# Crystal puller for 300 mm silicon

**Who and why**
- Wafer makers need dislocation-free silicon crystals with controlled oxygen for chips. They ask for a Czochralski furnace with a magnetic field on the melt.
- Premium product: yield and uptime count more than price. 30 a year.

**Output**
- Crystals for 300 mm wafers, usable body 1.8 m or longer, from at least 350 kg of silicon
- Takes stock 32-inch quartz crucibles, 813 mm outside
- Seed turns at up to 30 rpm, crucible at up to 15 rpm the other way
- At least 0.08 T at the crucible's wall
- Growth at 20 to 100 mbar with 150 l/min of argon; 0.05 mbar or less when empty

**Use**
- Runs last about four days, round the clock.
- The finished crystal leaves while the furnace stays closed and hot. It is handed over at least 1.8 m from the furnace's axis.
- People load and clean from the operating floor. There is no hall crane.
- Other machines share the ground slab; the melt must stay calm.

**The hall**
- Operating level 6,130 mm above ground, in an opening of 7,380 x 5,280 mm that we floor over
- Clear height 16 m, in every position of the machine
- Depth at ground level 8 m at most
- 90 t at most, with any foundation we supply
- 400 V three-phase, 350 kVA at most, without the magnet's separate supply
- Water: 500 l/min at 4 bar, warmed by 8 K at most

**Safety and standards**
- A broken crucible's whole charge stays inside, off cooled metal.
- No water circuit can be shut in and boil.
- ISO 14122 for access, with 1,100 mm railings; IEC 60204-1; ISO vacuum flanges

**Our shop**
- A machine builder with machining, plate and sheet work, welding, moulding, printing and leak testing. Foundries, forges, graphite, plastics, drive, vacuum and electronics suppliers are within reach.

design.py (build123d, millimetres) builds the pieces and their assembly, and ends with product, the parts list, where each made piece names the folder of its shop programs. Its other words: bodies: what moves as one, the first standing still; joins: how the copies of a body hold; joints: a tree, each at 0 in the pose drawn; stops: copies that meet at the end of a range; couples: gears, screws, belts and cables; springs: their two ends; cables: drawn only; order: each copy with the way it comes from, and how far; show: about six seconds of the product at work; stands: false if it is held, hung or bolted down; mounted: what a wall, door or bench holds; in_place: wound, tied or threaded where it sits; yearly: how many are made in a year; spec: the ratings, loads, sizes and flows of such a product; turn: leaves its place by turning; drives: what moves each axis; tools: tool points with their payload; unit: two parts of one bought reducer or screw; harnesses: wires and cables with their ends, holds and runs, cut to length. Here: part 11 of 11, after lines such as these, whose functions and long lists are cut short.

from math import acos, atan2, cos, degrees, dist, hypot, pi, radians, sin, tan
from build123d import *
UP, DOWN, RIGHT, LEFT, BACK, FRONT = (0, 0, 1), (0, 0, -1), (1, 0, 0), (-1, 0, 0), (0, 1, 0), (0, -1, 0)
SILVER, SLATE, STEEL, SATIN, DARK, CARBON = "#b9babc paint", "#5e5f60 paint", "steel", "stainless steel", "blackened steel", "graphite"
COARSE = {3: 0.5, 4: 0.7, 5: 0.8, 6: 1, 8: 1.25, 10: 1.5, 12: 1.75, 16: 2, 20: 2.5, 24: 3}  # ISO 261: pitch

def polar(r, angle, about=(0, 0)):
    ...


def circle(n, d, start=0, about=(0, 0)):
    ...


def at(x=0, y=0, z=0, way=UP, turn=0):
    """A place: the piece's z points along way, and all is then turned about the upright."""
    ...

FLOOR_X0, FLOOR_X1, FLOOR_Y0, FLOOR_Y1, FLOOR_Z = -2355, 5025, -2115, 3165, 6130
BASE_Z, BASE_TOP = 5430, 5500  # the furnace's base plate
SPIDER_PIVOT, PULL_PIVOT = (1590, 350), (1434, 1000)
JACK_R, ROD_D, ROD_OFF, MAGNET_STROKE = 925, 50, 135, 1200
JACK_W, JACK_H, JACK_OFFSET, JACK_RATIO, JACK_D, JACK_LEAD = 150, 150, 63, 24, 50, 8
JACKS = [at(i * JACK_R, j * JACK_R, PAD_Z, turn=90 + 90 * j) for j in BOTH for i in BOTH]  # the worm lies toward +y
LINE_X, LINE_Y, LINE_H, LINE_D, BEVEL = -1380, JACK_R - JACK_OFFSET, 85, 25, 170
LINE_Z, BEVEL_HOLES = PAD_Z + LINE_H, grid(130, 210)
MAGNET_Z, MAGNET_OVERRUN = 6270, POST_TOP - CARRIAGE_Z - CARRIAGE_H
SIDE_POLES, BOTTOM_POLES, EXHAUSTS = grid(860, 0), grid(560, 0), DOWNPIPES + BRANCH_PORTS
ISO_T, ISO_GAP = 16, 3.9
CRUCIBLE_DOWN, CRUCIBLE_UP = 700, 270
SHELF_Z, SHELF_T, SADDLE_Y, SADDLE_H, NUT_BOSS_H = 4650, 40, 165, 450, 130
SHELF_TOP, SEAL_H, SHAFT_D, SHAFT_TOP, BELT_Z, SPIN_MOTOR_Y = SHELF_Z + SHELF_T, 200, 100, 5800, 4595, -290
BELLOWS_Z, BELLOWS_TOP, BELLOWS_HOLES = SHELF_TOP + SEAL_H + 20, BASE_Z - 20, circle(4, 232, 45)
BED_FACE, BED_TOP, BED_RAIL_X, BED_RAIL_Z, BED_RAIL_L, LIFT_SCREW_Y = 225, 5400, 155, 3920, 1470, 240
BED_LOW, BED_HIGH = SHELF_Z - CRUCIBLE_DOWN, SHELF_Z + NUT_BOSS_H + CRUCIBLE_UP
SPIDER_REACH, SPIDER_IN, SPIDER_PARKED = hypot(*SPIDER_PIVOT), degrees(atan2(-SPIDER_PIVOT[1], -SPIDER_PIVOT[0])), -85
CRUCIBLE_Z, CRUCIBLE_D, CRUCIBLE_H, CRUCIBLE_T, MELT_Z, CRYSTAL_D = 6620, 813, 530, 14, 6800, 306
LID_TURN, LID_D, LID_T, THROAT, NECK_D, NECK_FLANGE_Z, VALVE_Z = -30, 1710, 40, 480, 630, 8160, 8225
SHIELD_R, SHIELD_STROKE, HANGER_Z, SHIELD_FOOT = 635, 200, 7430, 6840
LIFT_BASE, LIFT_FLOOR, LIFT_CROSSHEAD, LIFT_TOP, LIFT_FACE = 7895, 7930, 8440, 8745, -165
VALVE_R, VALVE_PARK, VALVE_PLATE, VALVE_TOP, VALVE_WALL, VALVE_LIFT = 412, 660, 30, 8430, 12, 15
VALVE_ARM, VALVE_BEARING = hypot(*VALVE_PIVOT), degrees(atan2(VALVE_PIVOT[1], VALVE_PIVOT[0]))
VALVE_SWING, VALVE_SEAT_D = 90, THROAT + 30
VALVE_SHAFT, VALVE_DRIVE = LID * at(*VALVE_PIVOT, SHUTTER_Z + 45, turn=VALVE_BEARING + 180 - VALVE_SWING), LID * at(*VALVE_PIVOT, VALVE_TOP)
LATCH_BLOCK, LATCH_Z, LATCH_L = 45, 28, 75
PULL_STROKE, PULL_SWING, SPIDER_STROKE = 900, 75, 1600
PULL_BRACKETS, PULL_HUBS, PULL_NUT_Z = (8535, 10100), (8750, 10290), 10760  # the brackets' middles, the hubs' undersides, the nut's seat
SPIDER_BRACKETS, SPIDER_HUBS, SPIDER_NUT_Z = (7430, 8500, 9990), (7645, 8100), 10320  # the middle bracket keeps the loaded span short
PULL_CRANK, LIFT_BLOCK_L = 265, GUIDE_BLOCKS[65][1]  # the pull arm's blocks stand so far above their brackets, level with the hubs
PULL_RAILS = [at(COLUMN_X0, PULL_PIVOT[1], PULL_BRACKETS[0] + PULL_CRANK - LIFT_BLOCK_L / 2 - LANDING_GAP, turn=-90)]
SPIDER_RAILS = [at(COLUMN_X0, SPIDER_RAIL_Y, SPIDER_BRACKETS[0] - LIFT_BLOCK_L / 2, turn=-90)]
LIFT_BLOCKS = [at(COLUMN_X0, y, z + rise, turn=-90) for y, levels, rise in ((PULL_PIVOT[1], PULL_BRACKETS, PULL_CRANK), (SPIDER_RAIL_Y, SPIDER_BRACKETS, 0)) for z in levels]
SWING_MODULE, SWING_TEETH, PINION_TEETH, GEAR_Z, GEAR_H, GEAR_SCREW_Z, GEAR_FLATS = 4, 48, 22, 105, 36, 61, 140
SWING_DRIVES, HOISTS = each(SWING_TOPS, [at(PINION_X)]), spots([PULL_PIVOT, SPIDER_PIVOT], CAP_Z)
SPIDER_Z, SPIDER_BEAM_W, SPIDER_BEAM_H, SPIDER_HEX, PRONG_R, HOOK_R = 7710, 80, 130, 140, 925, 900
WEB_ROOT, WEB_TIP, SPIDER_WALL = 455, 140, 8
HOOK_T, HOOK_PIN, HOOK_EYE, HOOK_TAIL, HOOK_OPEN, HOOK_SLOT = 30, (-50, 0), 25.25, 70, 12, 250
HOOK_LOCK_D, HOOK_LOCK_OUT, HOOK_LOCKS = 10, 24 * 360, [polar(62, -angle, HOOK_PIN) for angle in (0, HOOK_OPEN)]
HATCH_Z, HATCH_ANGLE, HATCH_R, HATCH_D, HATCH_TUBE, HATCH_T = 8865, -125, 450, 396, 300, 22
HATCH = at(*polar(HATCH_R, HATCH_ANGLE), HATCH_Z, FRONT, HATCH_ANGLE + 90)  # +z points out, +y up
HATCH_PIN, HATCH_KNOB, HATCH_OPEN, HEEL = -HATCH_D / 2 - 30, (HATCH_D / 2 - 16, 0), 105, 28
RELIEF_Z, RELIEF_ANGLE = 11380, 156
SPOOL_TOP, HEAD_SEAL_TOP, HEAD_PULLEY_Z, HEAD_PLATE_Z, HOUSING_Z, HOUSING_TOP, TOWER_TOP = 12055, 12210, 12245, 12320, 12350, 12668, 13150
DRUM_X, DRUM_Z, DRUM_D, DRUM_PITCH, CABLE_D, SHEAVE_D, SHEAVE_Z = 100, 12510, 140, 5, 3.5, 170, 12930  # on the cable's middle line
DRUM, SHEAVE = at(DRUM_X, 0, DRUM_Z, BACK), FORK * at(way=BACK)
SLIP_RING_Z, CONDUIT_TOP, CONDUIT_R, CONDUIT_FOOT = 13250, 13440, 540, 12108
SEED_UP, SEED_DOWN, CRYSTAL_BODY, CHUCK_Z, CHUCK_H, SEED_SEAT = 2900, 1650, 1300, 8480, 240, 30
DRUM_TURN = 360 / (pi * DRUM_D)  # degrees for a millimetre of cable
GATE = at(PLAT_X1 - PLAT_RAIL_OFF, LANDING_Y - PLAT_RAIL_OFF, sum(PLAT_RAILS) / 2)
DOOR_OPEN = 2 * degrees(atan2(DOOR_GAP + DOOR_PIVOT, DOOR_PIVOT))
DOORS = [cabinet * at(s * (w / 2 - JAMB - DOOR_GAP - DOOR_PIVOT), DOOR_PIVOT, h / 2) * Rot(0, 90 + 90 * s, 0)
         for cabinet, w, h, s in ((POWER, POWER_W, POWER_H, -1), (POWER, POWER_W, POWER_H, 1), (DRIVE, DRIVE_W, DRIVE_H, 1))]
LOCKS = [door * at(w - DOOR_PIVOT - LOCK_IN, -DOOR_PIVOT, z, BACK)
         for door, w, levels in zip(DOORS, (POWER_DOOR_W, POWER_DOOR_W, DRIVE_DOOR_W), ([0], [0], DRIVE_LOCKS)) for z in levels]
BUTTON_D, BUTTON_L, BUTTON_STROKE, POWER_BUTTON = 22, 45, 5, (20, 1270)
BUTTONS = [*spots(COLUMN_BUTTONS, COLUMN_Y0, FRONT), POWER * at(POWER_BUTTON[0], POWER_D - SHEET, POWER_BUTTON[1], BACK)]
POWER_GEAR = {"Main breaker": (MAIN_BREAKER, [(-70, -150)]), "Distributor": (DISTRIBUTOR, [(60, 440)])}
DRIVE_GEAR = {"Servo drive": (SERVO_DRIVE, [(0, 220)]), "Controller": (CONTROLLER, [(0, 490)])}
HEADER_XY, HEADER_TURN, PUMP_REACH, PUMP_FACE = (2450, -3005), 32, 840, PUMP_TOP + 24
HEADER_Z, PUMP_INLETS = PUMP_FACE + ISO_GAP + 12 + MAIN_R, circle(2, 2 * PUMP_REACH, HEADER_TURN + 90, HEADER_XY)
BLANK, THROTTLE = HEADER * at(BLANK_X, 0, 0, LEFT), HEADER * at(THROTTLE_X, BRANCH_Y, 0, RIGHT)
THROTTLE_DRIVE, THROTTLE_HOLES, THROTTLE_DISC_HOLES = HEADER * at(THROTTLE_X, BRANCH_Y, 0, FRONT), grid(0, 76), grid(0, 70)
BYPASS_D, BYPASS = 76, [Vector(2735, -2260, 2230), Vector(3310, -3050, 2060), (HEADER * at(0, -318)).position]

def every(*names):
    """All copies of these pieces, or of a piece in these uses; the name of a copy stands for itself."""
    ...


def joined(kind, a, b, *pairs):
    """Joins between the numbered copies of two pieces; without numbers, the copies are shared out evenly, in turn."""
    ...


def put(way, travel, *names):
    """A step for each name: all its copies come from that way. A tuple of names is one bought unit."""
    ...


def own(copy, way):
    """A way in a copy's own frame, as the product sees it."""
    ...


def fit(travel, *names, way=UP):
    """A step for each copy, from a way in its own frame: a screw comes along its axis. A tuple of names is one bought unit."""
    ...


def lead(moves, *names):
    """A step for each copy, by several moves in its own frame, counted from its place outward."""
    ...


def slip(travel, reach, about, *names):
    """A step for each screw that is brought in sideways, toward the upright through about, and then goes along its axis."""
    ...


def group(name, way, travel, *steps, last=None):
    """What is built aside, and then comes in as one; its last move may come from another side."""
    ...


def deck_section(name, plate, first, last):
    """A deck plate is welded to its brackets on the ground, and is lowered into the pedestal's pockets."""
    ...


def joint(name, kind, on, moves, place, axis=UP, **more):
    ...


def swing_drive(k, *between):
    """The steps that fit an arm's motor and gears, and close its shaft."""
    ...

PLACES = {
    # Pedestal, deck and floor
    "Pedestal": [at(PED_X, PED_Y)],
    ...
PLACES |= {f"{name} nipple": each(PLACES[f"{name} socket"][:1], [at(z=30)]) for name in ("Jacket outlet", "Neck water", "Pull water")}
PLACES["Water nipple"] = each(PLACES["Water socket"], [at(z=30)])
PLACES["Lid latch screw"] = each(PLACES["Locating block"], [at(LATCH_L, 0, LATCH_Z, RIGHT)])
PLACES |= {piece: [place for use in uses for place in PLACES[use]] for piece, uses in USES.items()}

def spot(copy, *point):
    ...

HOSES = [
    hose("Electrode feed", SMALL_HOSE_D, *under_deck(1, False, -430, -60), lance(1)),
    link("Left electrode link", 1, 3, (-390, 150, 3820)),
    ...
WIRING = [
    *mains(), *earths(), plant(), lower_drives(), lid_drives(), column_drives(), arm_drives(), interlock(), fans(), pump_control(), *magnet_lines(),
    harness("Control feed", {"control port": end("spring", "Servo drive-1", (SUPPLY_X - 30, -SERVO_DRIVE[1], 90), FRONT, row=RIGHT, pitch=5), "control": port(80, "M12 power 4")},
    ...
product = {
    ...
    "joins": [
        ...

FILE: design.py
        *joined("weld", "Platform post", "Gate hinge", (11, 1)),
        *joined("weld", "Ladder stile", "Column back"),
        *joined("weld", "Lift stop", "Column front", (3, 1), (4, 1)),
        *joined("weld", "Ladder rung", "Ladder stile", (1, 1), (1, 2), (2, 1), (2, 2), (3, 1), (3, 2), (4, 1), (4, 2), (5, 1), (5, 2), (6, 1), (6, 2), (7, 1), (7, 2), (8, 1), (8, 2), (9, 1), (9, 2), (10, 1), (10, 2), (11, 1), (11, 2), (12, 1), (12, 2)),
        *joined("weld", "Stair stringer", "Column side"),
        *joined("weld", "Stair stringer", "Stair tread", (1, 1), (1, 2), (1, 3), (1, 4), (1, 5), (1, 6), (2, 1), (2, 2), (2, 3), (2, 4), (2, 5), (2, 6)),
        *joined("weld", "Stair stringer", "Stair handrail"),
        *joined("weld", "Steps hoop", "Steps stringer"),
        *joined("weld", "Steps hoop", "Steps tread", (1, 2), (1, 3), (1, 4), (2, 2), (2, 3), (2, 4)),
        *joined("weld", "Steps hoop", "Steps cross rail", (1, 1), (1, 3), (2, 1), (2, 3)),
        *joined("weld", "Steps hoop", "Steps side rail"),
        *joined("weld", "Steps stringer", "Steps tread", (1, 1), (1, 2), (1, 3), (2, 1), (2, 2), (2, 3)),
        *joined("weld", "Steps stringer", "Steps cross rail", (1, 2), (2, 2)),
        *joined("weld", "Steps stringer", "Steps side rail", (1, 3), (2, 6)),
        *joined("rests", "Steps hoop", "Floor front plate"),
        *joined("weld", "Power cabinet floor", "Power cabinet leg"),
        *joined("weld", "Power cabinet floor", "Power cabinet side"),
        *joined("weld", "Power cabinet floor", "Power cabinet lintel", (1, 1)),
        *joined("weld", "Power cabinet side", "Power cabinet back"),
        *joined("weld", "Power cabinet side", "Power cabinet lintel", (1, 1), (1, 2), (2, 1), (2, 2)),
        *joined("weld", "Power cabinet side", "Power cabinet roof"),
        *joined("weld", "Power cabinet mullion", "Power cabinet lintel"),
        *joined("weld", "Power cabinet cowl", "Power cabinet roof"),
        *joined("weld", "Power mounting plate", "Power cabinet back"),
        *joined("clamp", "Cabinet fan", "Power cabinet side"),  # fans, lamp, stop switches and locks grip the sheet by clips or nuts that are not drawn
        *joined("clamp", "Power lamp", "Power cabinet roof"),
        *joined("clamp", "Stop switch", "Column side", (1, 1), (2, 1), (3, 1)),
        *joined("clamp", "Stop switch", "Power cabinet back", (4, 1)),
        *joined("glue", "Cable bushing", "Column back"),
        *joined("weld", "Drive cabinet shell", "Drive cabinet end"),
        *joined("weld", "Drive cabinet side", "Drive cabinet end"),
        *joined("weld", "Drive cabinet side", "Drive cabinet shell"),
        *joined("weld", "Drive cabinet shell", "Drive mounting plate"),
        *joined("weld", "Cabinet bracket", "Column back"),
        *joined("weld", "Door pin", "Power cabinet lintel", (1, 1), (2, 2), (3, 2), (4, 1)),
        *joined("weld", "Door pin", "Drive cabinet end", (5, 2), (6, 1)),
        *joined("clamp", "Lock housing", "Power door", (1, 1), (2, 2)),
        *joined("clamp", "Lock housing", "Drive door", (3, 1), (4, 1)),
        *[[f"{side} {heater} heater riser-1", f"{side} {heater} heater busbar-1", "weld"] for side in ("Left", "Right") for heater in ("side", "bottom")],
        *joined("weld", "Exhaust flange", "Exhaust branch", (3, 1), (4, 2)),
        *joined("weld", "Exhaust flange", "Downpipe", (1, 1), (2, 2)),
        *joined("weld", "Exhaust branch", "Downpipe"),
        *joined("weld", "Downpipe", "Collector"),
        *joined("weld", "Collector", "Collector cap"),
        *joined("weld", "Collector", "Collector flange"),
        *joined("weld", "Collector", "Collector branch"),
        *joined("weld", "Collector branch", "Trunk bellows", (1, 1)),
        *joined("weld", "Trunk pipe", "Trunk bellows"),
        *joined("weld", "Trunk bellows", "Trunk elbow", (2, 1)),
        *joined("weld", "Trunk elbow", "Trunk elbow", (2, 3)),
        *joined("weld", "Trunk elbow", "Filter inlet pipe", (1, 1)),
        *joined("weld", "Trunk elbow", "Main valve", (3, 1)),
        *joined("weld", "Trunk elbow", "Foreline spool", (2, 1)),
        *joined("weld", "Filter inlet pipe", "Filter shell"),
        *joined("weld", "Filter shell", "Main valve"),
        *joined("weld", "Foreline spool", "Foreline flange"),
        *joined("weld", "Filter shell", "Filter head"),
        *joined("weld", "Filter shell", "Filter nozzle", (1, 3)),
        *joined("weld", "Filter shell", "Burn-off valve"),
        *joined("weld", "Filter shell", "Pulse valve"),
        *joined("weld", "Filter shell", "Filter gauge tap"),
        *joined("weld", "Filter shell", "Filter leg"),
        *joined("weld", "Filter shell", "Filter manway"),
        *joined("weld", "Filter shell", "Tube sheet"),
        *joined("weld", "Filter shell", "Bypass valve"),
        *joined("weld", "Filter head", "Filter nozzle", (1, 1), (2, 2)),
        *joined("weld", "Filter head", "Filter lug", (1, 1), (1, 2), (1, 3)),
        *joined("weld", "Pump header", "Header collar"),
        *joined("weld", "Pump header", "Header branch"),
        *joined("weld", "Pump header", "Cleaning stub"),
        *joined("weld", "Pump header", "Pump elbow"),
        *joined("weld", "Pump header", "Bypass pipe"),
        *joined("weld", "Pump header", "Vent pipe"),
        *joined("weld", "Pump header", "Gauge box bracket"),
        *joined("weld", "Pump header", "Pipe stand saddle"),
        *joined("weld", "Header branch", "Throttle body"),
        *joined("weld", "Cleaning stub", "Header cleaning flange"),
        *joined("weld", "Pump elbow", "Pump flange"),
        *joined("weld", "Bypass pipe", "Bypass valve"),
        *joined("weld", "Vent pipe", "Vent valve"),
        *joined("weld", "Pump header", "Roughing port"),
        *joined("weld", "Pipe stand post", "Pipe stand beam"),
        *joined("weld", "Pipe stand beam", "Pipe stand saddle"),
        *joined("weld", "Pipe stand beam", "Pipe stand plate"),
        *joined("clamp", "Header claw", "Header cleaning flange"),
        *joined("clamp", "Collector claw", "Collector flange"),
        *joined("clamp", "Pump claw", "Pump flange"),
        *joined("clamp", "Header claw", "Header blank"),
        *joined("clamp", "Pump claw", "Pump"),
        *joined("clamp", "Collector claw", "Collector blank"),
        *joined("weld", "Manifold foot", "Manifold leg"),
        *joined("weld", "Manifold leg", "Manifold top bar"),
        *joined("weld", "Manifold leg", "Manifold header", (1, 1), (1, 2), (2, 1), (2, 2)),
        *joined("weld", "Manifold header", "Manifold inlet"),
        *joined("weld", "Manifold header", "Water valve"),
        ["Crucible bellows-1", "Bellows flange-2", "weld"],
        *joined("snap", "Throat O-ring", "Valve roof", (2, 1)), *joined("snap", "Shutter O-ring", "Shutter"), *joined("snap", "Hatch O-ring", "Hatch flange"),
    ],
    "joints": [
        joint("magnet lift", "slide", "frame", "magnet", (0, 0, MAGNET_Z), range=[-MAGNET_STROKE, MAGNET_OVERRUN]),
        *[joint(f"jack {k + 1}", "hinge", "frame", f"jack {k + 1}", place.position + (0, 0, LINE_H)) for k, place in enumerate(JACKS)],
        joint("front line", "hinge", "frame", "front line", (0, -LINE_Y, LINE_Z), RIGHT),
        joint("back line", "hinge", "frame", "back line", (0, LINE_Y, LINE_Z), LEFT),
        joint("cross line", "hinge", "frame", "cross line", (LINE_X, 0, LINE_Z), BACK),
        joint("crucible lift", "slide", "frame", "crucible carriage", (0, BED_FACE, SHELF_Z), range=[-CRUCIBLE_DOWN, CRUCIBLE_UP]),
        joint("crucible screw", "hinge", "frame", "crucible screw", (0, LIFT_SCREW_Y, BED_HIGH)),
        joint("crucible rotation", "hinge", "crucible carriage", "crucible", (0, 0, SHELF_TOP)),
        joint("crucible motor", "hinge", "crucible carriage", "crucible motor", (0, SPIN_MOTOR_Y, SHELF_TOP)),
        joint("shield lift", "slide", "frame", "shield", (*polar(SHIELD_R, LID_TURN), LIFT_CROSSHEAD), range=[0, SHIELD_STROKE]),
        *[joint(f"shield screw {k + 1}", "hinge", "frame", f"shield screw {k + 1}", place.position + (0, 0, 230)) for k, place in enumerate(PLACES["Shield ball screw"])],
        joint("valve lift", "slide", "frame", "valve piston", VALVE_DRIVE.position, range=[-VALVE_LIFT, 0]),
        joint("valve swing", "hinge", "valve piston", "shutter", VALVE_DRIVE.position, range=[0, VALVE_SWING], after={"drum": SEED_UP * DRUM_TURN}),
        joint("pull chamber lift", "slide", "frame", "pull carriage", (*PULL_PIVOT, PULL_BRACKETS[0]), range=[0, PULL_STROKE], after={"drum": SEED_UP * DRUM_TURN}),
        joint("pull chamber swing", "hinge", "pull carriage", "pull chamber", (*PULL_PIVOT, PULL_HUBS[0]), range=[-PULL_SWING, 0],
              after={"drum": SEED_UP * DRUM_TURN, "pull chamber lift": 500}),
        joint("spider lift", "slide", "frame", "spider carriage", (*SPIDER_PIVOT, SPIDER_BRACKETS[0]), range=[0, SPIDER_STROKE]),
        joint("spider swing", "hinge", "spider carriage", "spider", (*SPIDER_PIVOT, SPIDER_HUBS[0]), range=[SPIDER_IN - SPIDER_PARKED, 0],
              after={"drum": SEED_UP * DRUM_TURN, "pull chamber lift": 500, "pull chamber swing": -PULL_SWING, "spider lift": 1500}),  # with the lid off it swings in lower
        *[joint(f"{name} screw", "hinge", "frame", f"{name} screw", place.position + (0, 0, 95)) for name, place in zip(("pull", "spider"), HOISTS)],
        joint("pull pinion", "hinge", "pull chamber", "pull pinion", SWING_DRIVES[0].position + (0, 0, 55)),
        joint("spider pinion", "hinge", "spider", "spider pinion", SWING_DRIVES[1].position + (0, 0, 55)),
        *[joint(f"hook {k}", "hinge", "spider", f"hook {k}", spot(f"Spider hook-{k}", HOOK_PIN[0], 0, HOOK_PIN[1]), own(f"Spider hook-{k}", FRONT),
                range=[0, HOOK_OPEN], after={f"hook lock {k}": HOOK_LOCK_OUT}, holds_by="hand") for k in (1, 2, 3)],
        *[joint(f"hook lock {k}", "screw", "spider", f"hook lock {k}", spot(f"Hook lock screw-{k}", 0, 0, -SPIDER_WALL / 2), own(f"Hook lock screw-{k}", UP),
                pitch=COARSE[HOOK_LOCK_D], range=[0, HOOK_LOCK_OUT], comes_out=True) for k in (1, 2, 3)],
        *[joint(f"lid latch {k}", "screw", "frame", f"lid latch {k}", spot(f"Locating block-{k}", LATCH_BLOCK / 2, 0, LATCH_Z), own(f"Locating block-{k}", RIGHT),
                pitch=COARSE[16], range=[360 * way / COARSE[16] for way in (LATCH_BLOCK - LATCH_L, LATCH_BLOCK)], comes_out=True) for k in (1, 2, 3, 4)],
        joint("hatch", "hinge", "pull chamber", "hatch", (HATCH * at(HATCH_PIN)).position, DOWN, range=[0, HATCH_OPEN], after={"hatch knob": 9000}, holds_by="hand"),
        joint("hatch knob", "screw", "pull chamber", "hatch knob", PLACES["Hatch knob"][0].position, (*polar(1, HATCH_ANGLE), 0), pitch=1.75, range=[0, 9000], comes_out=True),
        joint("seed rotation", "hinge", "pull chamber", "head", (0, 0, HEAD_SEAL_TOP)),
        joint("head motor", "hinge", "pull chamber", "head motor", PLACES["Head motor shaft"][0].position),
        joint("drum", "hinge", "head", "drum shaft", DRUM.position, BACK, range=[-SEED_DOWN * DRUM_TURN, SEED_UP * DRUM_TURN]),
        joint("drum traverse", "slide", "drum shaft", "drum", DRUM.position, BACK),
        joint("sheave", "hinge", "head", "sheave", SHEAVE.position, BACK),
        joint("seed lift", "cord", "head", "seed", (0, 0, HOUSING_Z), DOWN),
        *[joint(name, "hinge", "frame", name, door.position, way, range=[0, DOOR_OPEN], after={f"lock {k}": 90 for k in locks}, holds_by="hand")
          for name, door, way, locks in zip(("left power door", "right power door", "drive door"), DOORS, (DOWN, UP, UP), ([1], [2], [3, 4]))],
        *[joint(f"lock {k + 1}", "hinge", door, f"lock {k + 1}", LOCKS[k].position, BACK, holds_by=[f"Lock housing-{k + 1}", f"Lock cam-{k + 1}"])
          for k, door in enumerate(("left power door", "right power door", "drive door", "drive door"))],
        joint("throttle", "hinge", "frame", "throttle", THROTTLE_DRIVE.position, (*polar(1, HEADER_TURN + 90), 0), range=[0, 90]),
        joint("gate", "hinge", "frame", "gate", GATE.position, range=[0, 90], holds_by="hand"),
        *[joint(f"stop {k}", "slide", "frame", f"stop {k}", BUTTONS[k - 1].position, own(f"Stop button-{k}", UP), range=[-BUTTON_STROKE, 0], holds_by=[f"Stop switch-{k}", f"Stop button-{k}"])
          for k in (1, 2, 3, 4)],
    ],
    "stops": [
        {"joint": "magnet lift", "at": -MAGNET_STROKE, "between": ["Magnet guide bush-1", "Magnet guide rod-1"]},
        {"joint": "magnet lift", "at": MAGNET_OVERRUN, "between": ["Magnet carriage-1", "Lift post cap-1"]},
        *[{"joint": "crucible lift", "at": end, "between": ["Crucible carriage-1", "Crucible bed-1"]} for end in (-CRUCIBLE_DOWN, CRUCIBLE_UP)],
        {"joint": "shield lift", "at": 0, "between": ["Crosshead leg-1", "Shield lift upright-1"]},
        {"joint": "shield lift", "at": SHIELD_STROKE, "between": ["Shield crosshead-1", "Shield lift top plate-1"]},
        {"joint": "pull chamber lift", "at": 0, "between": ["Pull chamber foot flange-1", "Valve roof-1"]},
        {"joint": "pull chamber lift", "at": PULL_STROKE, "between": ["Lift rail block-2", "Lift stop-3"]},
        {"joint": "spider lift", "at": 0, "between": ["Lift rail block-3", "Lift stop-2"]},
        {"joint": "spider lift", "at": SPIDER_STROKE, "between": ["Lift rail block-5", "Lift stop-4"]},
        *[{"joint": f"stop {k}", "at": end, "between": [f"Stop button-{k}", f"Stop switch-{k}"]} for k in (1, 2, 3, 4) for end in (-BUTTON_STROKE, 0)],
    ],
    "couples": [
        *[{"follows": f"jack {k}", "drive": "magnet lift", "ratio": -360 / JACK_LEAD, "between": [f"Jack screw-{k}", f"Jack nut-{k}"], "unit": True} for k in (1, 2, 3, 4)],
        {"follows": "front line", "drive": "jack 1", "ratio": JACK_RATIO, "between": ["Jack worm-1", "Jack screw-1"], "unit": True},
        {"follows": "back line", "drive": "jack 3", "ratio": JACK_RATIO, "between": ["Jack worm-3", "Jack screw-3"], "unit": True},
        {"follows": "cross line", "drive": "front line", "ratio": 1, "between": ["Corner gearbox input-1", "Corner gearbox output-1"], "unit": True},
        {"follows": "crucible screw", "drive": "crucible lift", "ratio": -36, "between": ["Crucible ball screw-1", "Crucible ball nut-1"], "unit": True},
        {"follows": "crucible motor", "drive": "crucible rotation", "between": every("Crucible motor pulley", "Crucible pulley"), "belt": "Crucible belt-1"},
        *[{"follows": f"shield screw {k}", "drive": "shield lift", "ratio": -72, "between": [f"Shield ball screw-{k}", f"Shield ball nut-{k}"], "unit": True} for k in (1, 2)],
        {"follows": "pull screw", "drive": "pull chamber lift", "ratio": -36, "between": ["Pull ball screw-1", "Lift ball nut-1"], "unit": True},
        {"follows": "spider screw", "drive": "spider lift", "ratio": -36, "between": ["Spider ball screw-1", "Lift ball nut-2"], "unit": True},
        {"follows": "pull pinion", "drive": "pull chamber swing", "ratio": SWING_TEETH / PINION_TEETH, "between": ["Swing pinion-1", "Swing gear-1"]},
        {"follows": "spider pinion", "drive": "spider swing", "ratio": SWING_TEETH / PINION_TEETH, "between": ["Swing pinion-2", "Swing gear-2"]},
        {"follows": "head motor", "drive": "seed rotation", "between": every("Head motor pulley", "Head pulley"), "belt": "Head belt-1"},
        {"follows": "seed lift", "drive": "drum", "ratio": -1 / DRUM_TURN, "drum": "Drum-1"},
        {"follows": "drum traverse", "drive": "drum", "ratio": DRUM_PITCH / 360, "between": ["Traverse nut-1", "Drum-1"]},
    ],
    "springs": [
        {"copy": "Crucible bellows-1", "from": ["frame", [0, 0, BELLOWS_TOP]], "to": ["crucible carriage", [0, 0, BELLOWS_Z]]},
        *[{"copy": f"Shield bellows-{k + 1}", "from": ["frame", [x, y, LIFT_FLOOR]], "to": ["shield", [x, y, LIFT_CROSSHEAD]]}
          for k, (x, y) in enumerate(circle(2, 2 * SHIELD_R, LID_TURN))],
    ],
    "drives": [
        {"joint": "magnet lift", "by": ["Magnet motor case-1", "Magnet motor shaft-1"], "rated": 150000, "peak": 200000, "speed": 4, "brake": True},
        {"joint": "crucible lift", "by": every("Crucible lift motor case", "Crucible lift motor shaft"), "rated": 40000, "peak": 60000, "speed": 10, "brake": True},
        {"joint": "crucible rotation", "by": every("Crucible spin motor case", "Crucible spin motor shaft"), "rated": 120, "peak": 160, "speed": 120, "brake": False},  # what the belt carries
        {"joint": "shield lift", "by": ["Shield motor case-1", "Shield ball screw-1"], "rated": 5000, "peak": 10000, "speed": 2, "brake": True},  # a second motor runs in step with it
        {"joint": "valve lift", "by": ["Valve actuator case-1", "Valve piston-1"], "rated": 1350, "peak": 2000, "speed": 15, "brake": False},
        {"joint": "valve swing", "by": ["Valve piston-1", "Valve shaft-1"], "rated": 30, "peak": 35, "speed": 20, "brake": False},
        *[{"joint": f"{name} lift", "by": [f"Hoist gearbox-{k}", f"Hoist hollow shaft-{k}"], "rated": 60000, "peak": 90000, "speed": 10, "brake": True}
          for k, name in ((1, "pull chamber"), (2, "spider"))],
        *[{"joint": f"{name} swing", "by": [f"Swing motor case-{k}", f"Swing motor shaft-{k}"], "rated": 1000, "peak": 1400, "speed": 3, "brake": True}
          for k, name in ((1, "pull chamber"), (2, "spider"))],  # 480 of the gear motor's 600 N m, through 48:22; the loaded spider's bushes take 740
        {"joint": "seed rotation", "by": ["Head motor case-1", "Head motor shaft-1"], "rated": 90, "peak": 120, "speed": 210, "brake": False},  # what the belt carries
        {"joint": "drum", "by": ["Winch motor case-1", "Winch hollow shaft-1"], "rated": 520, "peak": 700, "speed": 11, "brake": True},
        {"joint": "throttle", "by": ["Throttle motor case-1", "Throttle motor shaft-1"], "rated": 20, "peak": 30, "speed": 45, "brake": False},
    ],
    "tools": [
        {"on": "Quartz crucible-1", "at": [0, 0, CRUCIBLE_Z + CRUCIBLE_T], "payload_kg": 450},
        {"on": "Spider centre-1", "at": [*polar(SPIDER_REACH, SPIDER_PARKED, SPIDER_PIVOT), SPIDER_Z], "payload_kg": 1800},
        {"on": "Seed chuck-1", "at": [0, 0, CHUCK_Z], "payload_kg": 450},
    ],
    # Supply: 400 V three-phase, 430 A, through the power cabinet's floor to its main breaker.
    #   Rectifier: 60 V 3000 A to the side heater and 40 V 1200 A to the bottom heater, by busbars, lugs and electrodes.
    #   Distributor: two pumps, 28 A each; the drive cabinet, 32 A; four cabinet fans, 230 V 40 W.
    #   The magnet's supply and helium compressor stand apart: their lines hang in three loops from its box, and end at a bracket on a lift post.
    # Drive cabinet: the supply module feeds five double-axis modules by their backplane, and the controller with 24 V.
    #   Axes: magnet lift 5.5 kW; two hoists 1.5 kW; crucible lift and rotation 1 kW; seed rotation 750 W; two swings and two shield lifts 200 W.
    #   The winch, 400 W, has its own drive on the head: 230 V and its screened fieldbus go in two cables through conduit and slip ring. The gauge box drives the throttle.
    # Controller, 24 V: ten end switches (magnet, crucible, shield, both lifts), camera, pyrometer, two neck probes, two vacuum gauges, two argon controllers,
    #   flow meter and roughing valve on four terminal strips; isolation valve, rectifier and gauge box by fieldbus. The gauge box works pumps, main valve, vent, bypass,
    #   and the filter's pulse and burn-off valves.
    # Interlock board, 24 V 0.6 A: each of the four stop buttons (ground, deck, floor, platform) trips the main breaker by one contact, and drops the board's first relay by the other.
    #   The drives have torque while that relay is in and their door is shut. Rectifier and lamp also need both power doors shut,
    #   all sixteen flow switches closed, and the controller's permit, which it gives while pressure and wall temperatures are in bounds.
    # Magnet: two coils, 120 A each; cold head 400 V 0.5 A. Air, 6 bar: isolation, main and bypass valves.
    # Argon, 3 bar: from the regulator to a flow controller on each side of the isolation valve; each side also has its gauge and its relief valve.
    "cables": [
        {"d": CABLE_D, "finish": STEEL, "through": [  # tungsten pull cable
            ["head", [SHEAVE_D, 0, DRUM_Z], UP], ["head", [SHEAVE_D, 0, SHEAVE_Z], UP], ["head", [SHEAVE_D / 2, 0, SHEAVE_Z + SHEAVE_D / 2], LEFT],
            ["head", [0, 0, SHEAVE_Z], DOWN], ["head", [0, 0, HOUSING_Z], DOWN]]},
        {"d": CABLE_D, "finish": STEEL, "through": [["head", [0, 0, HOUSING_Z], DOWN], ["seed", [0, 0, CHUCK_Z + CHUCK_H], DOWN]]},
    ],
    "harnesses": HOSES + WIRING,
    "order": [
        {"put": ["Pedestal-1"]}, *fit(100, "Pedestal bracket", way=FRONT),
        *deck_section("front", "Deck side plate-1", 1, 6), *deck_section("back", "Deck side plate-2", 7, 12),
        *deck_section("left", "Deck end plate-1", 13, 17), *deck_section("right", "Deck end plate-2", 18, 22),
        *group("base frame", UP, 500,
               put(UP, 400, "Frame foot-1", "Frame side beam-1", *[f"Frame cross beam-{k}" for k in range(1, 8)], "Frame side beam-2", "Frame foot-2"),
               put(RIGHT, 300, "Portal post", "Frame cross beam-8", "Portal brace", "Portal tie", "Column tie"),
               put(DOWN, 200, "Frame foot plate"), fit(50, "Frame tube cap"), put(UP, 2000, "Raker prop", "Frame raker"),
               put(UP, 2500, "Cable tray", "Frame hose bracket", *every("Bed pad"), "Gearbox pad", "Jack pad", "Stand leg", "Stand pad", "Lift post", "Magnet hose bracket")),
        *fit(220, "Frame anchor"),
        *put(UP, 2600, ("Jack case-2", "Jack worm-2", "Jack screw-2", "Jack nut-2"), ("Jack case-4", "Jack worm-4", "Jack screw-4", "Jack nut-4")),
        *put(LEFT, 40, "Long line shaft"),
        *[{"put": [f"Jack {part}-{k}" for part in ("case", "worm", "screw", "nut")], "path": [[-40, 0, 0], [0, 0, 2600]]} for k in (1, 3)],
        *fit(60, "Jack bolt"), *put(LEFT, 600, "Short line shaft"),
        *group("magnet drive", LEFT, 500, put(UP, 100, ("Magnet motor case", "Magnet motor shaft")), fit(60, "Cross line shaft"),
               fit(60, ("Corner gearbox input", "Corner gearbox case", "Corner gearbox output"), way=FRONT)),
        *fit(50, "Gearbox bolt"), *put(UP, 2600, "Magnet guide rod", "Magnet carriage", "Magnet guide bush"), *lead([(0, 0, 100), (-400, 0, 0)], "Jack nut screw"),
        *put(UP, 300, "Lift post cap", "Jack top bush", "Guide rod screw"), *fit(30, "Magnet end switch"),
        *group("crucible slide", UP, 2500,
               put(UP, 100, "Crucible bed"), put(FRONT, 200, "Crucible rail", "Crucible rail screw"),
               put(UP, 900, "Crucible rail block"), put(UP, 60, ("Screw bearing outer ring", "Screw bearing inner ring")),
               group("crucible carriage", FRONT, 400, put(DOWN, 150, "Crucible carriage", "Crucible ball nut", "Crucible nut screw")),
               fit(50, "Crucible block screw"), put(UP, 1600, "Crucible ball screw", ("Crucible lift motor case", "Crucible lift motor shaft"), "Crucible lift motor screw"),
               put(UP, 900, ("Crucible seal housing", "Crucible seal sleeve")), slip(50, 30, (0, 0), "Crucible seal screw"),
               put(UP, 900, ("Crucible spin motor case", "Crucible spin motor shaft"), "Crucible spin motor screw"), put(UP, 1400, "Crucible shaft"),
               put(DOWN, 120, "Crucible pulley", "Crucible motor pulley", "Crucible pulley washer", "Shaft end screw"), fit(100, "Crucible pulley set screw"),
               [{"put": ["Crucible belt-1"], "in_place": "wound"}], put(DOWN, 1300, ("Water union rotor", "Water union body")),
               put(FRONT, 550, "Belt guard"), fit(30, "Belt guard screw", "Union screw", "Crucible end switch"), put(UP, 1200, "Bellows O-ring-1"),
               group("crucible bellows", UP, 1200, put(UP, 100, "Bellows flange-1", "Crucible bellows", "Bellows flange-2")),
               slip(50, 25, (0, 0), "Bellows foot screw"), put(UP, 600, "Bellows O-ring-2")),
        *fit(80, "Bed bolt"),
        *group("collector", RIGHT, 3500, put(UP, 100, "Collector"), fit(50, "Collector cap", "Collector flange", "Pump ring-4"),
               fit(50, "Collector blank", way=DOWN), fit(50, "Collector claw", way=RIGHT)),
        *[step for k in (1, 2) for step in group(f"downpipe {k}", UP, 5000, put(LEFT, 300, f"Downpipe-{k}", f"Exhaust branch-{k}"))],
        *group("base plate", UP, 1200, put(UP, 100, "Base plate", "Base liner"), put(DOWN, 100, "Base water nipple", "Exhaust ring", "Exhaust flange", "Exhaust bolt")),
        *lead([(0, 0, 60), (-150, 0, 0)], "Stand bolt"), *fit(300, "Bellows top screw"),
        *put(UP, 2200, "Sleeve O-ring", *every("Electrode sleeve")[:4], "Electrode O-ring", "Electrode"),
        *fit(1500, *every("Electrode sleeve")[4:]), *fit(1480, "Electrode nut"),
        *group("power cabinet", FRONT, 1000,
               put(UP, 2000, "Power cabinet leg", "Power cabinet floor", "Cable gland", "Rectifier", "Rectifier bolt", "Power cabinet side",
                   "Power cabinet lintel-1", "Power cabinet mullion", "Power cabinet lintel-2"),
               put(FRONT, 100, "Power door"), fit(25, *every("Door pin")[:4], way=DOWN), fit(30, ("Lock housing-1", "Lock cam-1"), ("Lock housing-2", "Lock cam-2")),
               put(UP, 2000, "Power cabinet back"), fit(60, "Power door switch", ("Stop switch-4", "Stop button-4")),
               group("power panel", UP, 2000, put(FRONT, 300, "Power mounting plate", "Panel bracket-1", "Panel bracket-3", "Panel bracket-4", *POWER_GEAR, "Power gear screw")),
               put(UP, 2000, "Power cabinet roof", "Power cabinet cowl", "Power lamp", "Gland plate", "Gland plate screw"),
               fit(150, "Cabinet fan")),
        *put(DOWN, 100, "Electrode lug", "Lug nut"), *lead([(0, 0, -2700), (0, 200, 0), (1200, 0, 0), (0, 0, -300), (3000, 0, 0)], "Water lance"),
        *put(FRONT, 2800, *[f"{side} {heater} heater busbar" for heater in ("side", "bottom") for side in ("Left", "Right")], "Busbar comb"), *fit(70, "Comb bolt"),
        *put(FRONT, 600, *[f"{side} {heater} heater riser" for heater in ("bottom", "side") for side in ("Left", "Right")]),
        *fit(600, *every("Busbar bolt")[2:4]), *fit(42, *every("Busbar bolt")[:2], *every("Busbar bolt")[7:3:-1], *every("Busbar bolt")[8:14]),
        *lead([(0, 0, 42), (-110, 0, 0), (0, 0, -160)], *every("Busbar bolt")[14:]),
        *group("column", RIGHT, 1500,
               put(RIGHT, 600, "Column front", "Column diaphragm", "Column side", "Column back"), put(DOWN, 100, "Column foot"), put(UP, 400, "Column gusset", "Column cap"),
               put(LEFT, 300, "Screw foot bracket"), fit(100, "Column hose bracket", way=FRONT), put(RIGHT, 100, "Cabinet bracket"),
               put(DOWN, 100, "Screw foot bush"), put(LEFT, 200, *every("Pull lift rail"), "Spider lift rail", "Lift rail screw"),
               *[lead([(0, 0, rail.position.Z - LIFT_BLOCK_L - LIFT_BLOCKS[k - 1].position.Z), (0, -300, 0)], f"Lift rail block-{k}")
                 for rail, blocks in ((PULL_RAILS[0], (2, 1)), (SPIDER_RAILS[0], (5, 4, 3))) for k in blocks],
               put(LEFT, 200, "Lift stop", "Lift stop screw"),
               fit(40, "Lift end switch"), fit(60, *((f"Stop switch-{k}", f"Stop button-{k}") for k in (1, 2, 3)))),
        *fit(280, "Column anchor"), *fit(55, "Column tie bolt"),
        *group("water manifold", RIGHT, 1000,
               put(UP, 1300, "Manifold foot", "Manifold leg", "Manifold header-1", "Manifold header-2", "Manifold top bar"), fit(100, "Manifold inlet", *every("Water valve")[::-1])),
        *fit(280, "Manifold anchor"), *fit(50, "Gas regulator"),
        *group("deck ladder", RIGHT, 2500, put(UP, 100, "Deck ladder stile-1"), put(RIGHT, 100, "Deck ladder rung", "Deck ladder stile-2")),
        *put(FRONT, 500, "Floor side beam-1"), *put(UP, 400, "Floor end beam", *every("Floor joist"), "Floor tail joist", "Floor side beam-2"),
        *put(FRONT, 3500, "Floor front plate"), *put(BACK, 2500, "Floor back plate"),
        *put(UP, 2500, "Chamber O-ring-1"),
        *group("lower chamber", UP, 2500, put(UP, 700, "Lower chamber foot flange", "Lower chamber wall", "Jacket baffle-1", "Lower chamber jacket", "Lower chamber top flange"),
               fit(150, "Lower passage plug", "Lower water nipple")),
        *fit(90, "Chamber bolt"),
        *group("magnet", UP, 1500,
               put(UP, 1100, "Magnet base ring", "Cold mass support", "Screen end ring-1"),
               group("cold mass", UP, 1100, put(UP, 900, "Coil former-1", "Magnet coil-1", "Coil cooling ring-1", "Coil spacer", "Coil cooling ring-2", "Magnet coil-2", "Coil former-2"),
                     put(LEFT, 200, "Coil link"), fit(30, "Coil link screw"), fit(120, "HTS lead")),
               group("outer screen", UP, 1100, put(LEFT, 100, "Outer radiation screen", "Screen link"), fit(30, "Screen link screw")),
               fit(30, "Lead anchor screw"), put(UP, 1100, "Magnet yoke"), fit(150, "Current lead", "Cryostat valve"),
               put(LEFT, 600, "Cold head port", "Magnet box plate", "Box hose bracket", "Cold head O-ring", "Cold head", "Cold head screw"), fit(300, "Stage screw"),
               put(UP, 1100, "Inner radiation screen", "Screen end ring-2"), [{"put": ["Superinsulation-1"], "in_place": "wound"}],
               put(UP, 1100, "Magnet bore tube", "Magnet top ring"), put(LEFT, 600, "Magnet box hood", "Magnet box"), fit(40, "Magnet box screw")),
        *lead([(0, 0, 60), (-90, 0, 0), (0, 300, 0), (600, 0, 0)], "Magnet bolt"),
        *put(UP, 2500, "Spill tray", "Bottom insulation", "Shaft sleeve", "Heater post", "Bottom heater", "Side heater", "Heater bolt", "Hot zone liner", "Side insulation",
             "Crucible rod", "Crucible tray", "Susceptor", "Quartz crucible", "Silicon melt", "Hot zone top ring", "Top insulation", "Chamber O-ring-2"),
        *group("upper chamber", UP, 2000, put(UP, 1400, "Upper chamber foot flange", "Upper chamber wall", *every("Jacket baffle")[:0:-1]),
               put(UP, 1400, "Upper chamber jacket", "Chamber water collar"), fit(150, "Water socket-1", "Water nipple-1"),
               put(UP, 1400, "Upper chamber top flange"), fit(150, "Passage plug", "Jacket outlet tube", "Jacket outlet socket", "Jacket outlet nipple"), fit(100, "Chamber lug", way=RIGHT)),
        *put(UP, 200, "Chamber O-ring-3"),

        *group("lid", UP, 1500,
               put(UP, 700, "Lid flange", "Lid dome", "Lid neck", "Lid jacket", "Lid neck jacket", "Lid neck flange", "Shield port", "Lid header leg", "Lid header"),
               fit(200, "Neck water socket", "Water socket-2", "Neck water nipple", "Water nipple-2"),
               fit(120, "Lid gas port", "Furnace gauge", "Furnace argon valve", "Furnace relief valve"),
               fit(200, "Camera port", "Pyrometer port", ("Viewport frame-3", "Viewport window-3")), fit(100, "Lid feed pipe", way=RIGHT),
               put(UP, 700, "Lid pipe stub", "Lid ring pipe"),
               put(UP, 900, "Shield lift base", "Shield lift upright"), fit(58, "Upright screw"), put(UP, 900, "Shield rail"), fit(50, "Shield rail screw"),
               put(UP, 900, "Shield bellows", ("Shield motor case", "Shield ball screw")), fit(900, "Shield motor screw"),
               *[group(f"crosshead {k}", UP, 1400, put(UP, 1200, f"Crosshead leg-{k}", f"Shield crosshead-{k}", f"Shield rod-{k}"), fit(100, f"Shield rail block-{k}", way=BACK),
                       put(DOWN, 60, f"Shield ball nut-{k}"), fit(35, *every("Shield block screw")[4 * k - 4:4 * k], *every("Shield nut screw")[2 * k - 2:2 * k])) for k in (1, 2)],
               put(UP, 200, "Shield lift top plate", "Shield screw bush"), fit(50, "Top plate screw", "Shield end switch"),
               group("heat shield", DOWN, 900, put(UP, 800, "Shield hanger", "Shield skirt", "Heat shield", "Shield insulation", "Shield cone")), put(DOWN, 900, "Hanger bolt"),
               fit(100, "Diameter camera", "Pyrometer"), fit(25, "Camera screw")),
        *put(UP, 900, "Throat O-ring-1"),
        *group("isolation valve", UP, 900,
               put(UP, 300, "Valve floor", "Valve wall", "Valve roof", "Locating block"), fit(60, "Lid latch screw", "Channel plug", "Valve water nipple"), fit(100, "Valve hose bracket", way=FRONT),
               fit(60, ("Viewport frame-1", "Viewport window-1"), ("Viewport frame-2", "Viewport window-2")),
               group("shutter", UP, 300, put(DOWN, 50, "Shutter", "Shutter reflector", "Shutter O-ring")), lead([(VALVE_ARM / 2 + 19, 0, 0), (0, 0, 300)], "Shutter arm"),
               put(UP, 300, "Valve shaft bush", "Valve actuator O-ring", ("Valve actuator case", "Valve piston", "Valve shaft")), fit(40, "Valve actuator screw"),
               lead([(0, 0, 27), (0, -VALVE_ARM, 0), (0, 0, -400)], "Shutter arm washer", "Shutter arm bolt"),
               put(UP, 300, "Shutter bolt", "Valve cover O-ring", "Valve cover", "Valve cover screw")),
        *fit(85, "Neck bolt"),
        *group("seed", UP, 2500, put(UP, 100, "Seed chuck"), lead([(0, 0, 56), (400, 0, 0)], "Silicon crystal"), put(UP, 100, "Cable socket")),
        *group("spider", FRONT, 1500,
               put(UP, 800, "Arm hub-3", "Spider beam", "Spider centre", "Spider prong-1", "Spider prong-2", "Spider sleeve", "Spider web", "Arm hub-4", "Arm bush-4"),
               lead([(124, 0, 0), (0, 0, -200)], "Spider hook"), fit(100, "Hook pin", "Hook lock screw"),
               put(DOWN, 400, "Arm bush-3", "Spider eye rod", "Thrust bearing-2", "Thrust collar-2", "Spider lift bracket-1"),
               put(DOWN, 3200, "Spider lift shaft"), swing_drive(2, "Spider lift bracket-2", "Spider lift bracket-3"), put(UP, 800, "Lift ball nut-2", "Spider nut screw")),
        *fit(150, "Spider block screw"),
        *group("pull arm", LEFT, 3000,
               put(UP, 2500, "Pull arm upright", "Arm hub-1", "Arm hub-2", "Pull arm web", "Pull arm end plate"),
               put(DOWN, 200, "Arm bush-1", "Thrust bearing-1", "Thrust collar-1", "Pull lift bracket-1"), put(UP, 200, "Arm bush-2"), put(RIGHT, 400, "Pull lift bracket-2"),
               put(DOWN, 2500, "Pull lift shaft"), swing_drive(1), put(UP, 800, "Lift ball nut-1", "Pull nut screw")),
        *fit(70, "Bracket clamp screw"),
        *[{"put": [screw], "path": [[-52, 0, 0], [0, 320 * s, 0], [-400, 900 * s, 0]]} for screw, s in zip(every("Pull block screw"), (1, 1, -1, -1) * 2)],
        *put(UP, 7000, "Pull ball screw", "Spider ball screw", ("Hoist gearbox", "Hoist hollow shaft"), "Hoist bolt"),
        *put(UP, 100, "Hoist nut"),
        *put(UP, 500, "Throat O-ring-2"),
        *group("pull chamber", UP, 4000,
               put(UP, 3500, "Pull chamber foot flange", "Pull chamber wall", "Pull chamber jacket", "Pull chamber cap", "Argon inlet", "Head gauge port"),
               fit(300, "Hatch flange", "Roughing valve", "Riser boss", "Pull water socket", "Pull water nipple"), fit(100, "Water riser", way=FRONT),
               fit(50, "Riser plug"), fit(100, "Hinge lug-3", "Hinge lug-4", way=LEFT),
               fit(100, "Pull chamber saddle", way=LEFT), fit(150, "Water flow meter", "Controller pad", "Argon flow controller", way=RIGHT),
               put((*polar(1, RELIEF_ANGLE), 0), 200, "Relief valve body"), fit(100, "Controller screw", "Hatch O-ring", "Hatch", "Hatch knob", "Hinge lug-1", "Hinge lug-2"),
               fit(120, "Hatch pin"), put(UP, 300, "Head gauge")),
        *fit(65, "Saddle bolt"), *put(UP, 400, "Spool O-ring-1"),
        *group("head stand", UP, 600,
               put(UP, 100, "Head spool"), [{"put": [f"Spool post-{k + 1}"], "from": [*polar(1, LID_TURN + 90 * k), 0], "travel": 150} for k in range(4)],
               put(UP, 300, "Spool O-ring-2", ("Head seal housing", "Head seal shaft"), "Head seal screw"), fit(300, "Head motor plate", way=RIGHT),
               put(DOWN, 400, ("Head motor case", "Head motor shaft")),
               put(UP, 200, "Motor plate screw", "Head motor pulley", "Head pulley washer", "Head pulley screw", "Head O-ring-1", "Head pulley"),
               [{"put": ["Head belt-1"], "in_place": "wound"}],
               group("head plate", UP, 200, put(UP, 100, "Head plate", "Balance weight"), fit(50, *every("Head plate screw")[4:8])), put(UP, 400, "Head hub screw", "Head O-ring-2")),
        *fit(45, "Spool screw"),
        *group("winch", UP, 500,
               put(UP, 400, "Winch housing", "Cable guide"), put(BACK, 600, ("Winch bearing outer ring-1", "Winch bearing inner ring-1")),
               lead([(0, 0, 30), (0, -400, 0)], "Traverse nut"), lead([(0, 0, 110), (0, -400, 0)], "Traverse nut screw"),
               [{"group": "drum", "steps": put(BACK, 120, "Drum", "Spline nut", "Spline nut screw")}, lead([(0, 0, 70), (0, 400, 0)], "Drum")[0] | {"put": ["@drum"]}],
               group("drum shaft", BACK, 600, put(BACK, 200, "Drum shaft", ("Winch bearing outer ring-2", "Winch bearing inner ring-2"))),
               put(BACK, 600, ("Winch motor case", "Winch hollow shaft"), "Winch screw")),
        *put(UP, 500, "Head amplifier", "Winch lid seal"), *put(LEFT, 200, "Head terminal box"), *fit(47, *every("Head plate screw")[:4], *every("Head plate screw")[8:]),
        *group("tower", UP, 500,
               put(UP, 100, "Winch lid", "Tower tube", "Tower cap"), put(DOWN, 600, "Head O-ring-3", "Load cell"),
               group("sheave", DOWN, 600, put(BACK, 60, "Sheave"), *(put(way, 60, (f"Winch bearing outer ring-{k}", f"Winch bearing inner ring-{k}")) for k, way in ((3, FRONT), (4, BACK))),
                     put(UP, 200, "Sheave fork"), put(BACK, 100, "Sheave pin"), fit(40, "Sheave pin keeper", "Keeper screw")), put(DOWN, 600, "Fork guide pin")),
        *put(UP, 600, "Winch lid screw", ("Slip ring rotor", "Slip ring stator")), *put(UP, 100, "Head conduit"),
        *fit(60, "Conduit clip", way=LEFT),
        *put(RIGHT, 100, "Cable bushing"),
        *group("drive cabinet", RIGHT, 500, put(UP, 1400, "Drive cabinet end-1", "Drive cabinet side"), fit(60, "Drive door switch"),
               put(UP, 1400, "Drive cabinet shell", "Drive mounting plate", "Panel bracket-2")),
        *fit(200, "Drive cabinet bolt"),
        *put(FRONT, 900, "Board frame", "Interlock board", "Board screw", *DRIVE_GEAR, "Drive gear screw"),
        *put(FRONT, 100, "Drive door"), *fit(330, ("Lock housing-3", "Lock cam-3"), ("Lock housing-4", "Lock cam-4")),
        *put(UP, 100, "Drive cabinet end-2"), *fit(25, "Door pin-5", "Door pin-6", way=DOWN),
        *group("platform", FRONT, 1500,
               put(FRONT, 1500, "Platform wall plate", *every("Platform cantilever")[:4], "Platform hanger", "Platform strut", "Platform king post"),
               put(RIGHT, 800, "Platform spacer", "Platform shelf"),
               put(UP, 1500, "Platform long raker", "Platform short raker", "Platform beam", "Platform end beam", "Landing beam", "Landing sill", "Platform floor"),
               put(UP, 1500, "Platform post", "Landing rail", "Platform front rail", *every("Platform end rail")),
               [{"put": every("Gate hinge", "Gate"), "turn": {"at": list(GATE.position), "axis": list(UP), "angle": 45}, "path": [[-60, 0, 0], [0, 0, 600]]}], last=(80, 0, 0)),
        *fit(60, "Platform bolt"),
        *group("stair", RIGHT, 1500, put(BACK, 100, "Stair stringer-1", "Stair tread", "Stair stringer-2"), fit(100, "Stair handrail", way=RIGHT)),
        *group("ladder", RIGHT, 1500, put(BACK, 100, "Ladder stile-1", "Climbing rung", "Ladder stile-2")),
        *group("steps", FRONT, 1000, put(UP, 1500, "Steps hoop"), put(LEFT, 200, "Steps side rail"),
               put(FRONT, 1200, "Steps stringer", "Steps cross rail", "Steps tread")),
        *put(RIGHT, 3000, "Collector branch", "Trunk bellows-1", "Trunk pipe", "Trunk bellows-2", "Trunk elbow-1"),
        *group("filter", FRONT, 1500,
               put(UP, 2500, "Filter shell", "Tube sheet", "Filter head-1", "Filter lug"), put(DOWN, 1300, "Filter cartridge", "Filter head-2"),
               fit(300, "Filter nozzle", "Filter gauge tap", "Bypass valve", "Burn-off valve", "Pulse valve", "Nozzle plug"), fit(100, "Main valve", way=DOWN),
               fit(100, "Filter leg", way=RIGHT), put(BACK, 300, "Filter inlet pipe"), fit(200, "Filter manway", "Manway O-ring", "Manway cover", "Manway screw")),
        *group("pipe stand", UP, 1500, put(UP, 200, "Pipe stand post", "Pipe stand beam", "Pipe stand saddle", "Pipe stand plate")),
        *fit(800, ("Pump", "Pump cover"), way=UP), *put(UP, 100, "Pump ring-1", "Pump ring-2"),
        *group("pump header", UP, 300,
               put(UP, 100, "Pump header"), fit(200, "Header collar-1", way=FRONT), fit(200, "Header collar-2", way=BACK), fit(100, "Pump elbow", way=LEFT),
               fit(200, "Header branch", "Roughing port", "Cleaning stub", "Header cleaning flange", "Pump ring-3", "Pump flange", "Gauge box bracket", "Gauge box"), fit(30, "Gauge box screw"),
               fit(100, "Header blank", "Vent pipe", way=DOWN), fit(50, "Header claw", way=RIGHT), fit(50, "Vent valve"),
               group("throttle valve", own("Throttle body-1", UP), 200, put(UP, 100, "Throttle body"), fit(350, ("Throttle motor case", "Throttle motor shaft")),
                     lead([(0, 0.5, 0), (200, 0, 0)], "Throttle disc"), fit(35, "Throttle motor screw", "Throttle disc screw"))),
        *fit(50, "Pump claw", way=RIGHT), *fit(50, "Foreline ring"), *fit(50, "Foreline flange", way=DOWN), *fit(100, "Foreline spool", "Foreline bolt"),
        *fit(300, "Trunk elbow-2", "Trunk elbow-3", way=LEFT), {"put": ["Bypass pipe-1"], "from": list((BYPASS[1] - BYPASS[2]).normalized()), "travel": 100},
        *put(UP, 1200, *every("Deck post")), *put(RIGHT, 3000, "Deck long rail"), *put(UP, 1200, *every("Deck short rail"), "Deck end rail"),
    ],
    "show": [
        {"move": {"magnet lift": -300, "crucible lift": -60, "shield lift": 60, "crucible rotation": -240, "seed rotation": 360, "throttle": 45,
                  "drum": 300 * DRUM_TURN}, "seconds": 1.5, "steady": True},
        {"move": {"drum": SEED_UP * DRUM_TURN, "magnet lift": -MAGNET_STROKE, "crucible lift": -400, "shield lift": SHIELD_STROKE}, "seconds": 1.2},
        {"move": {"valve swing": VALVE_SWING}, "seconds": 0.4},
        {"move": {"valve lift": -VALVE_LIFT, "pull chamber lift": PULL_STROKE, "spider lift": 1500}, "seconds": 1},
        {"move": {"pull chamber swing": -PULL_SWING}, "seconds": 1.2},
        {"move": {"drum": 300 * DRUM_TURN, "spider swing": SPIDER_IN - SPIDER_PARKED}, "seconds": 1.2},
    ],
    "stands": False,
    "mounted": every("Floor end beam"),  # the hall's walls carry the operating floor; all else stands on the ground
    "spec": {
        "size": [FLOOR_X1 - FLOOR_X0, 7225, CONDUIT_TOP + 10],
        "grams": 78_000_000,
        "mates": [["Pipe flange 160-1", "ISO-F160 flange", [*EXHAUSTS[0], BASE_Z - ISO_GAP], list(UP)],
                  ["Pipe flange 160-5", "ISO-F160 flange", list(PLACES["Foreline flange"][0].position), own("Foreline flange-1", UP)],
                  *[[flange, "ISO-K250 flange", [x, y, PUMP_FACE + ISO_GAP], list(DOWN)] for flange, (x, y) in zip(every("Pump flange"), PUMP_INLETS)],
                  ["Cleaning flange-1", "ISO-K250 flange", list(BLANK.position), own("Cleaning flange-1", UP)],
                  ["Gauge port-1", "KF25 flange", list(PLACES["Gauge port"][0].position), list(UP)]],
        "vacuum": every("Base plate", "Lower chamber wall", "Upper chamber wall", "Lid dome", "Lid neck", "Valve wall", "Pull chamber wall", "Winch housing"),
        "wetted": every("Base liner", "Lower chamber wall", "Upper chamber wall", "Lid dome", "Lid neck", "Shutter", "Pull chamber wall", "Argon inlet"),
        "meets": ["Ar"], "mbar": 0.01, "bar": 4, "wafer": 300, "range_c": [20, 1450], "rpm": 35, "volts": 400, "watts": 280_000,
    },
}
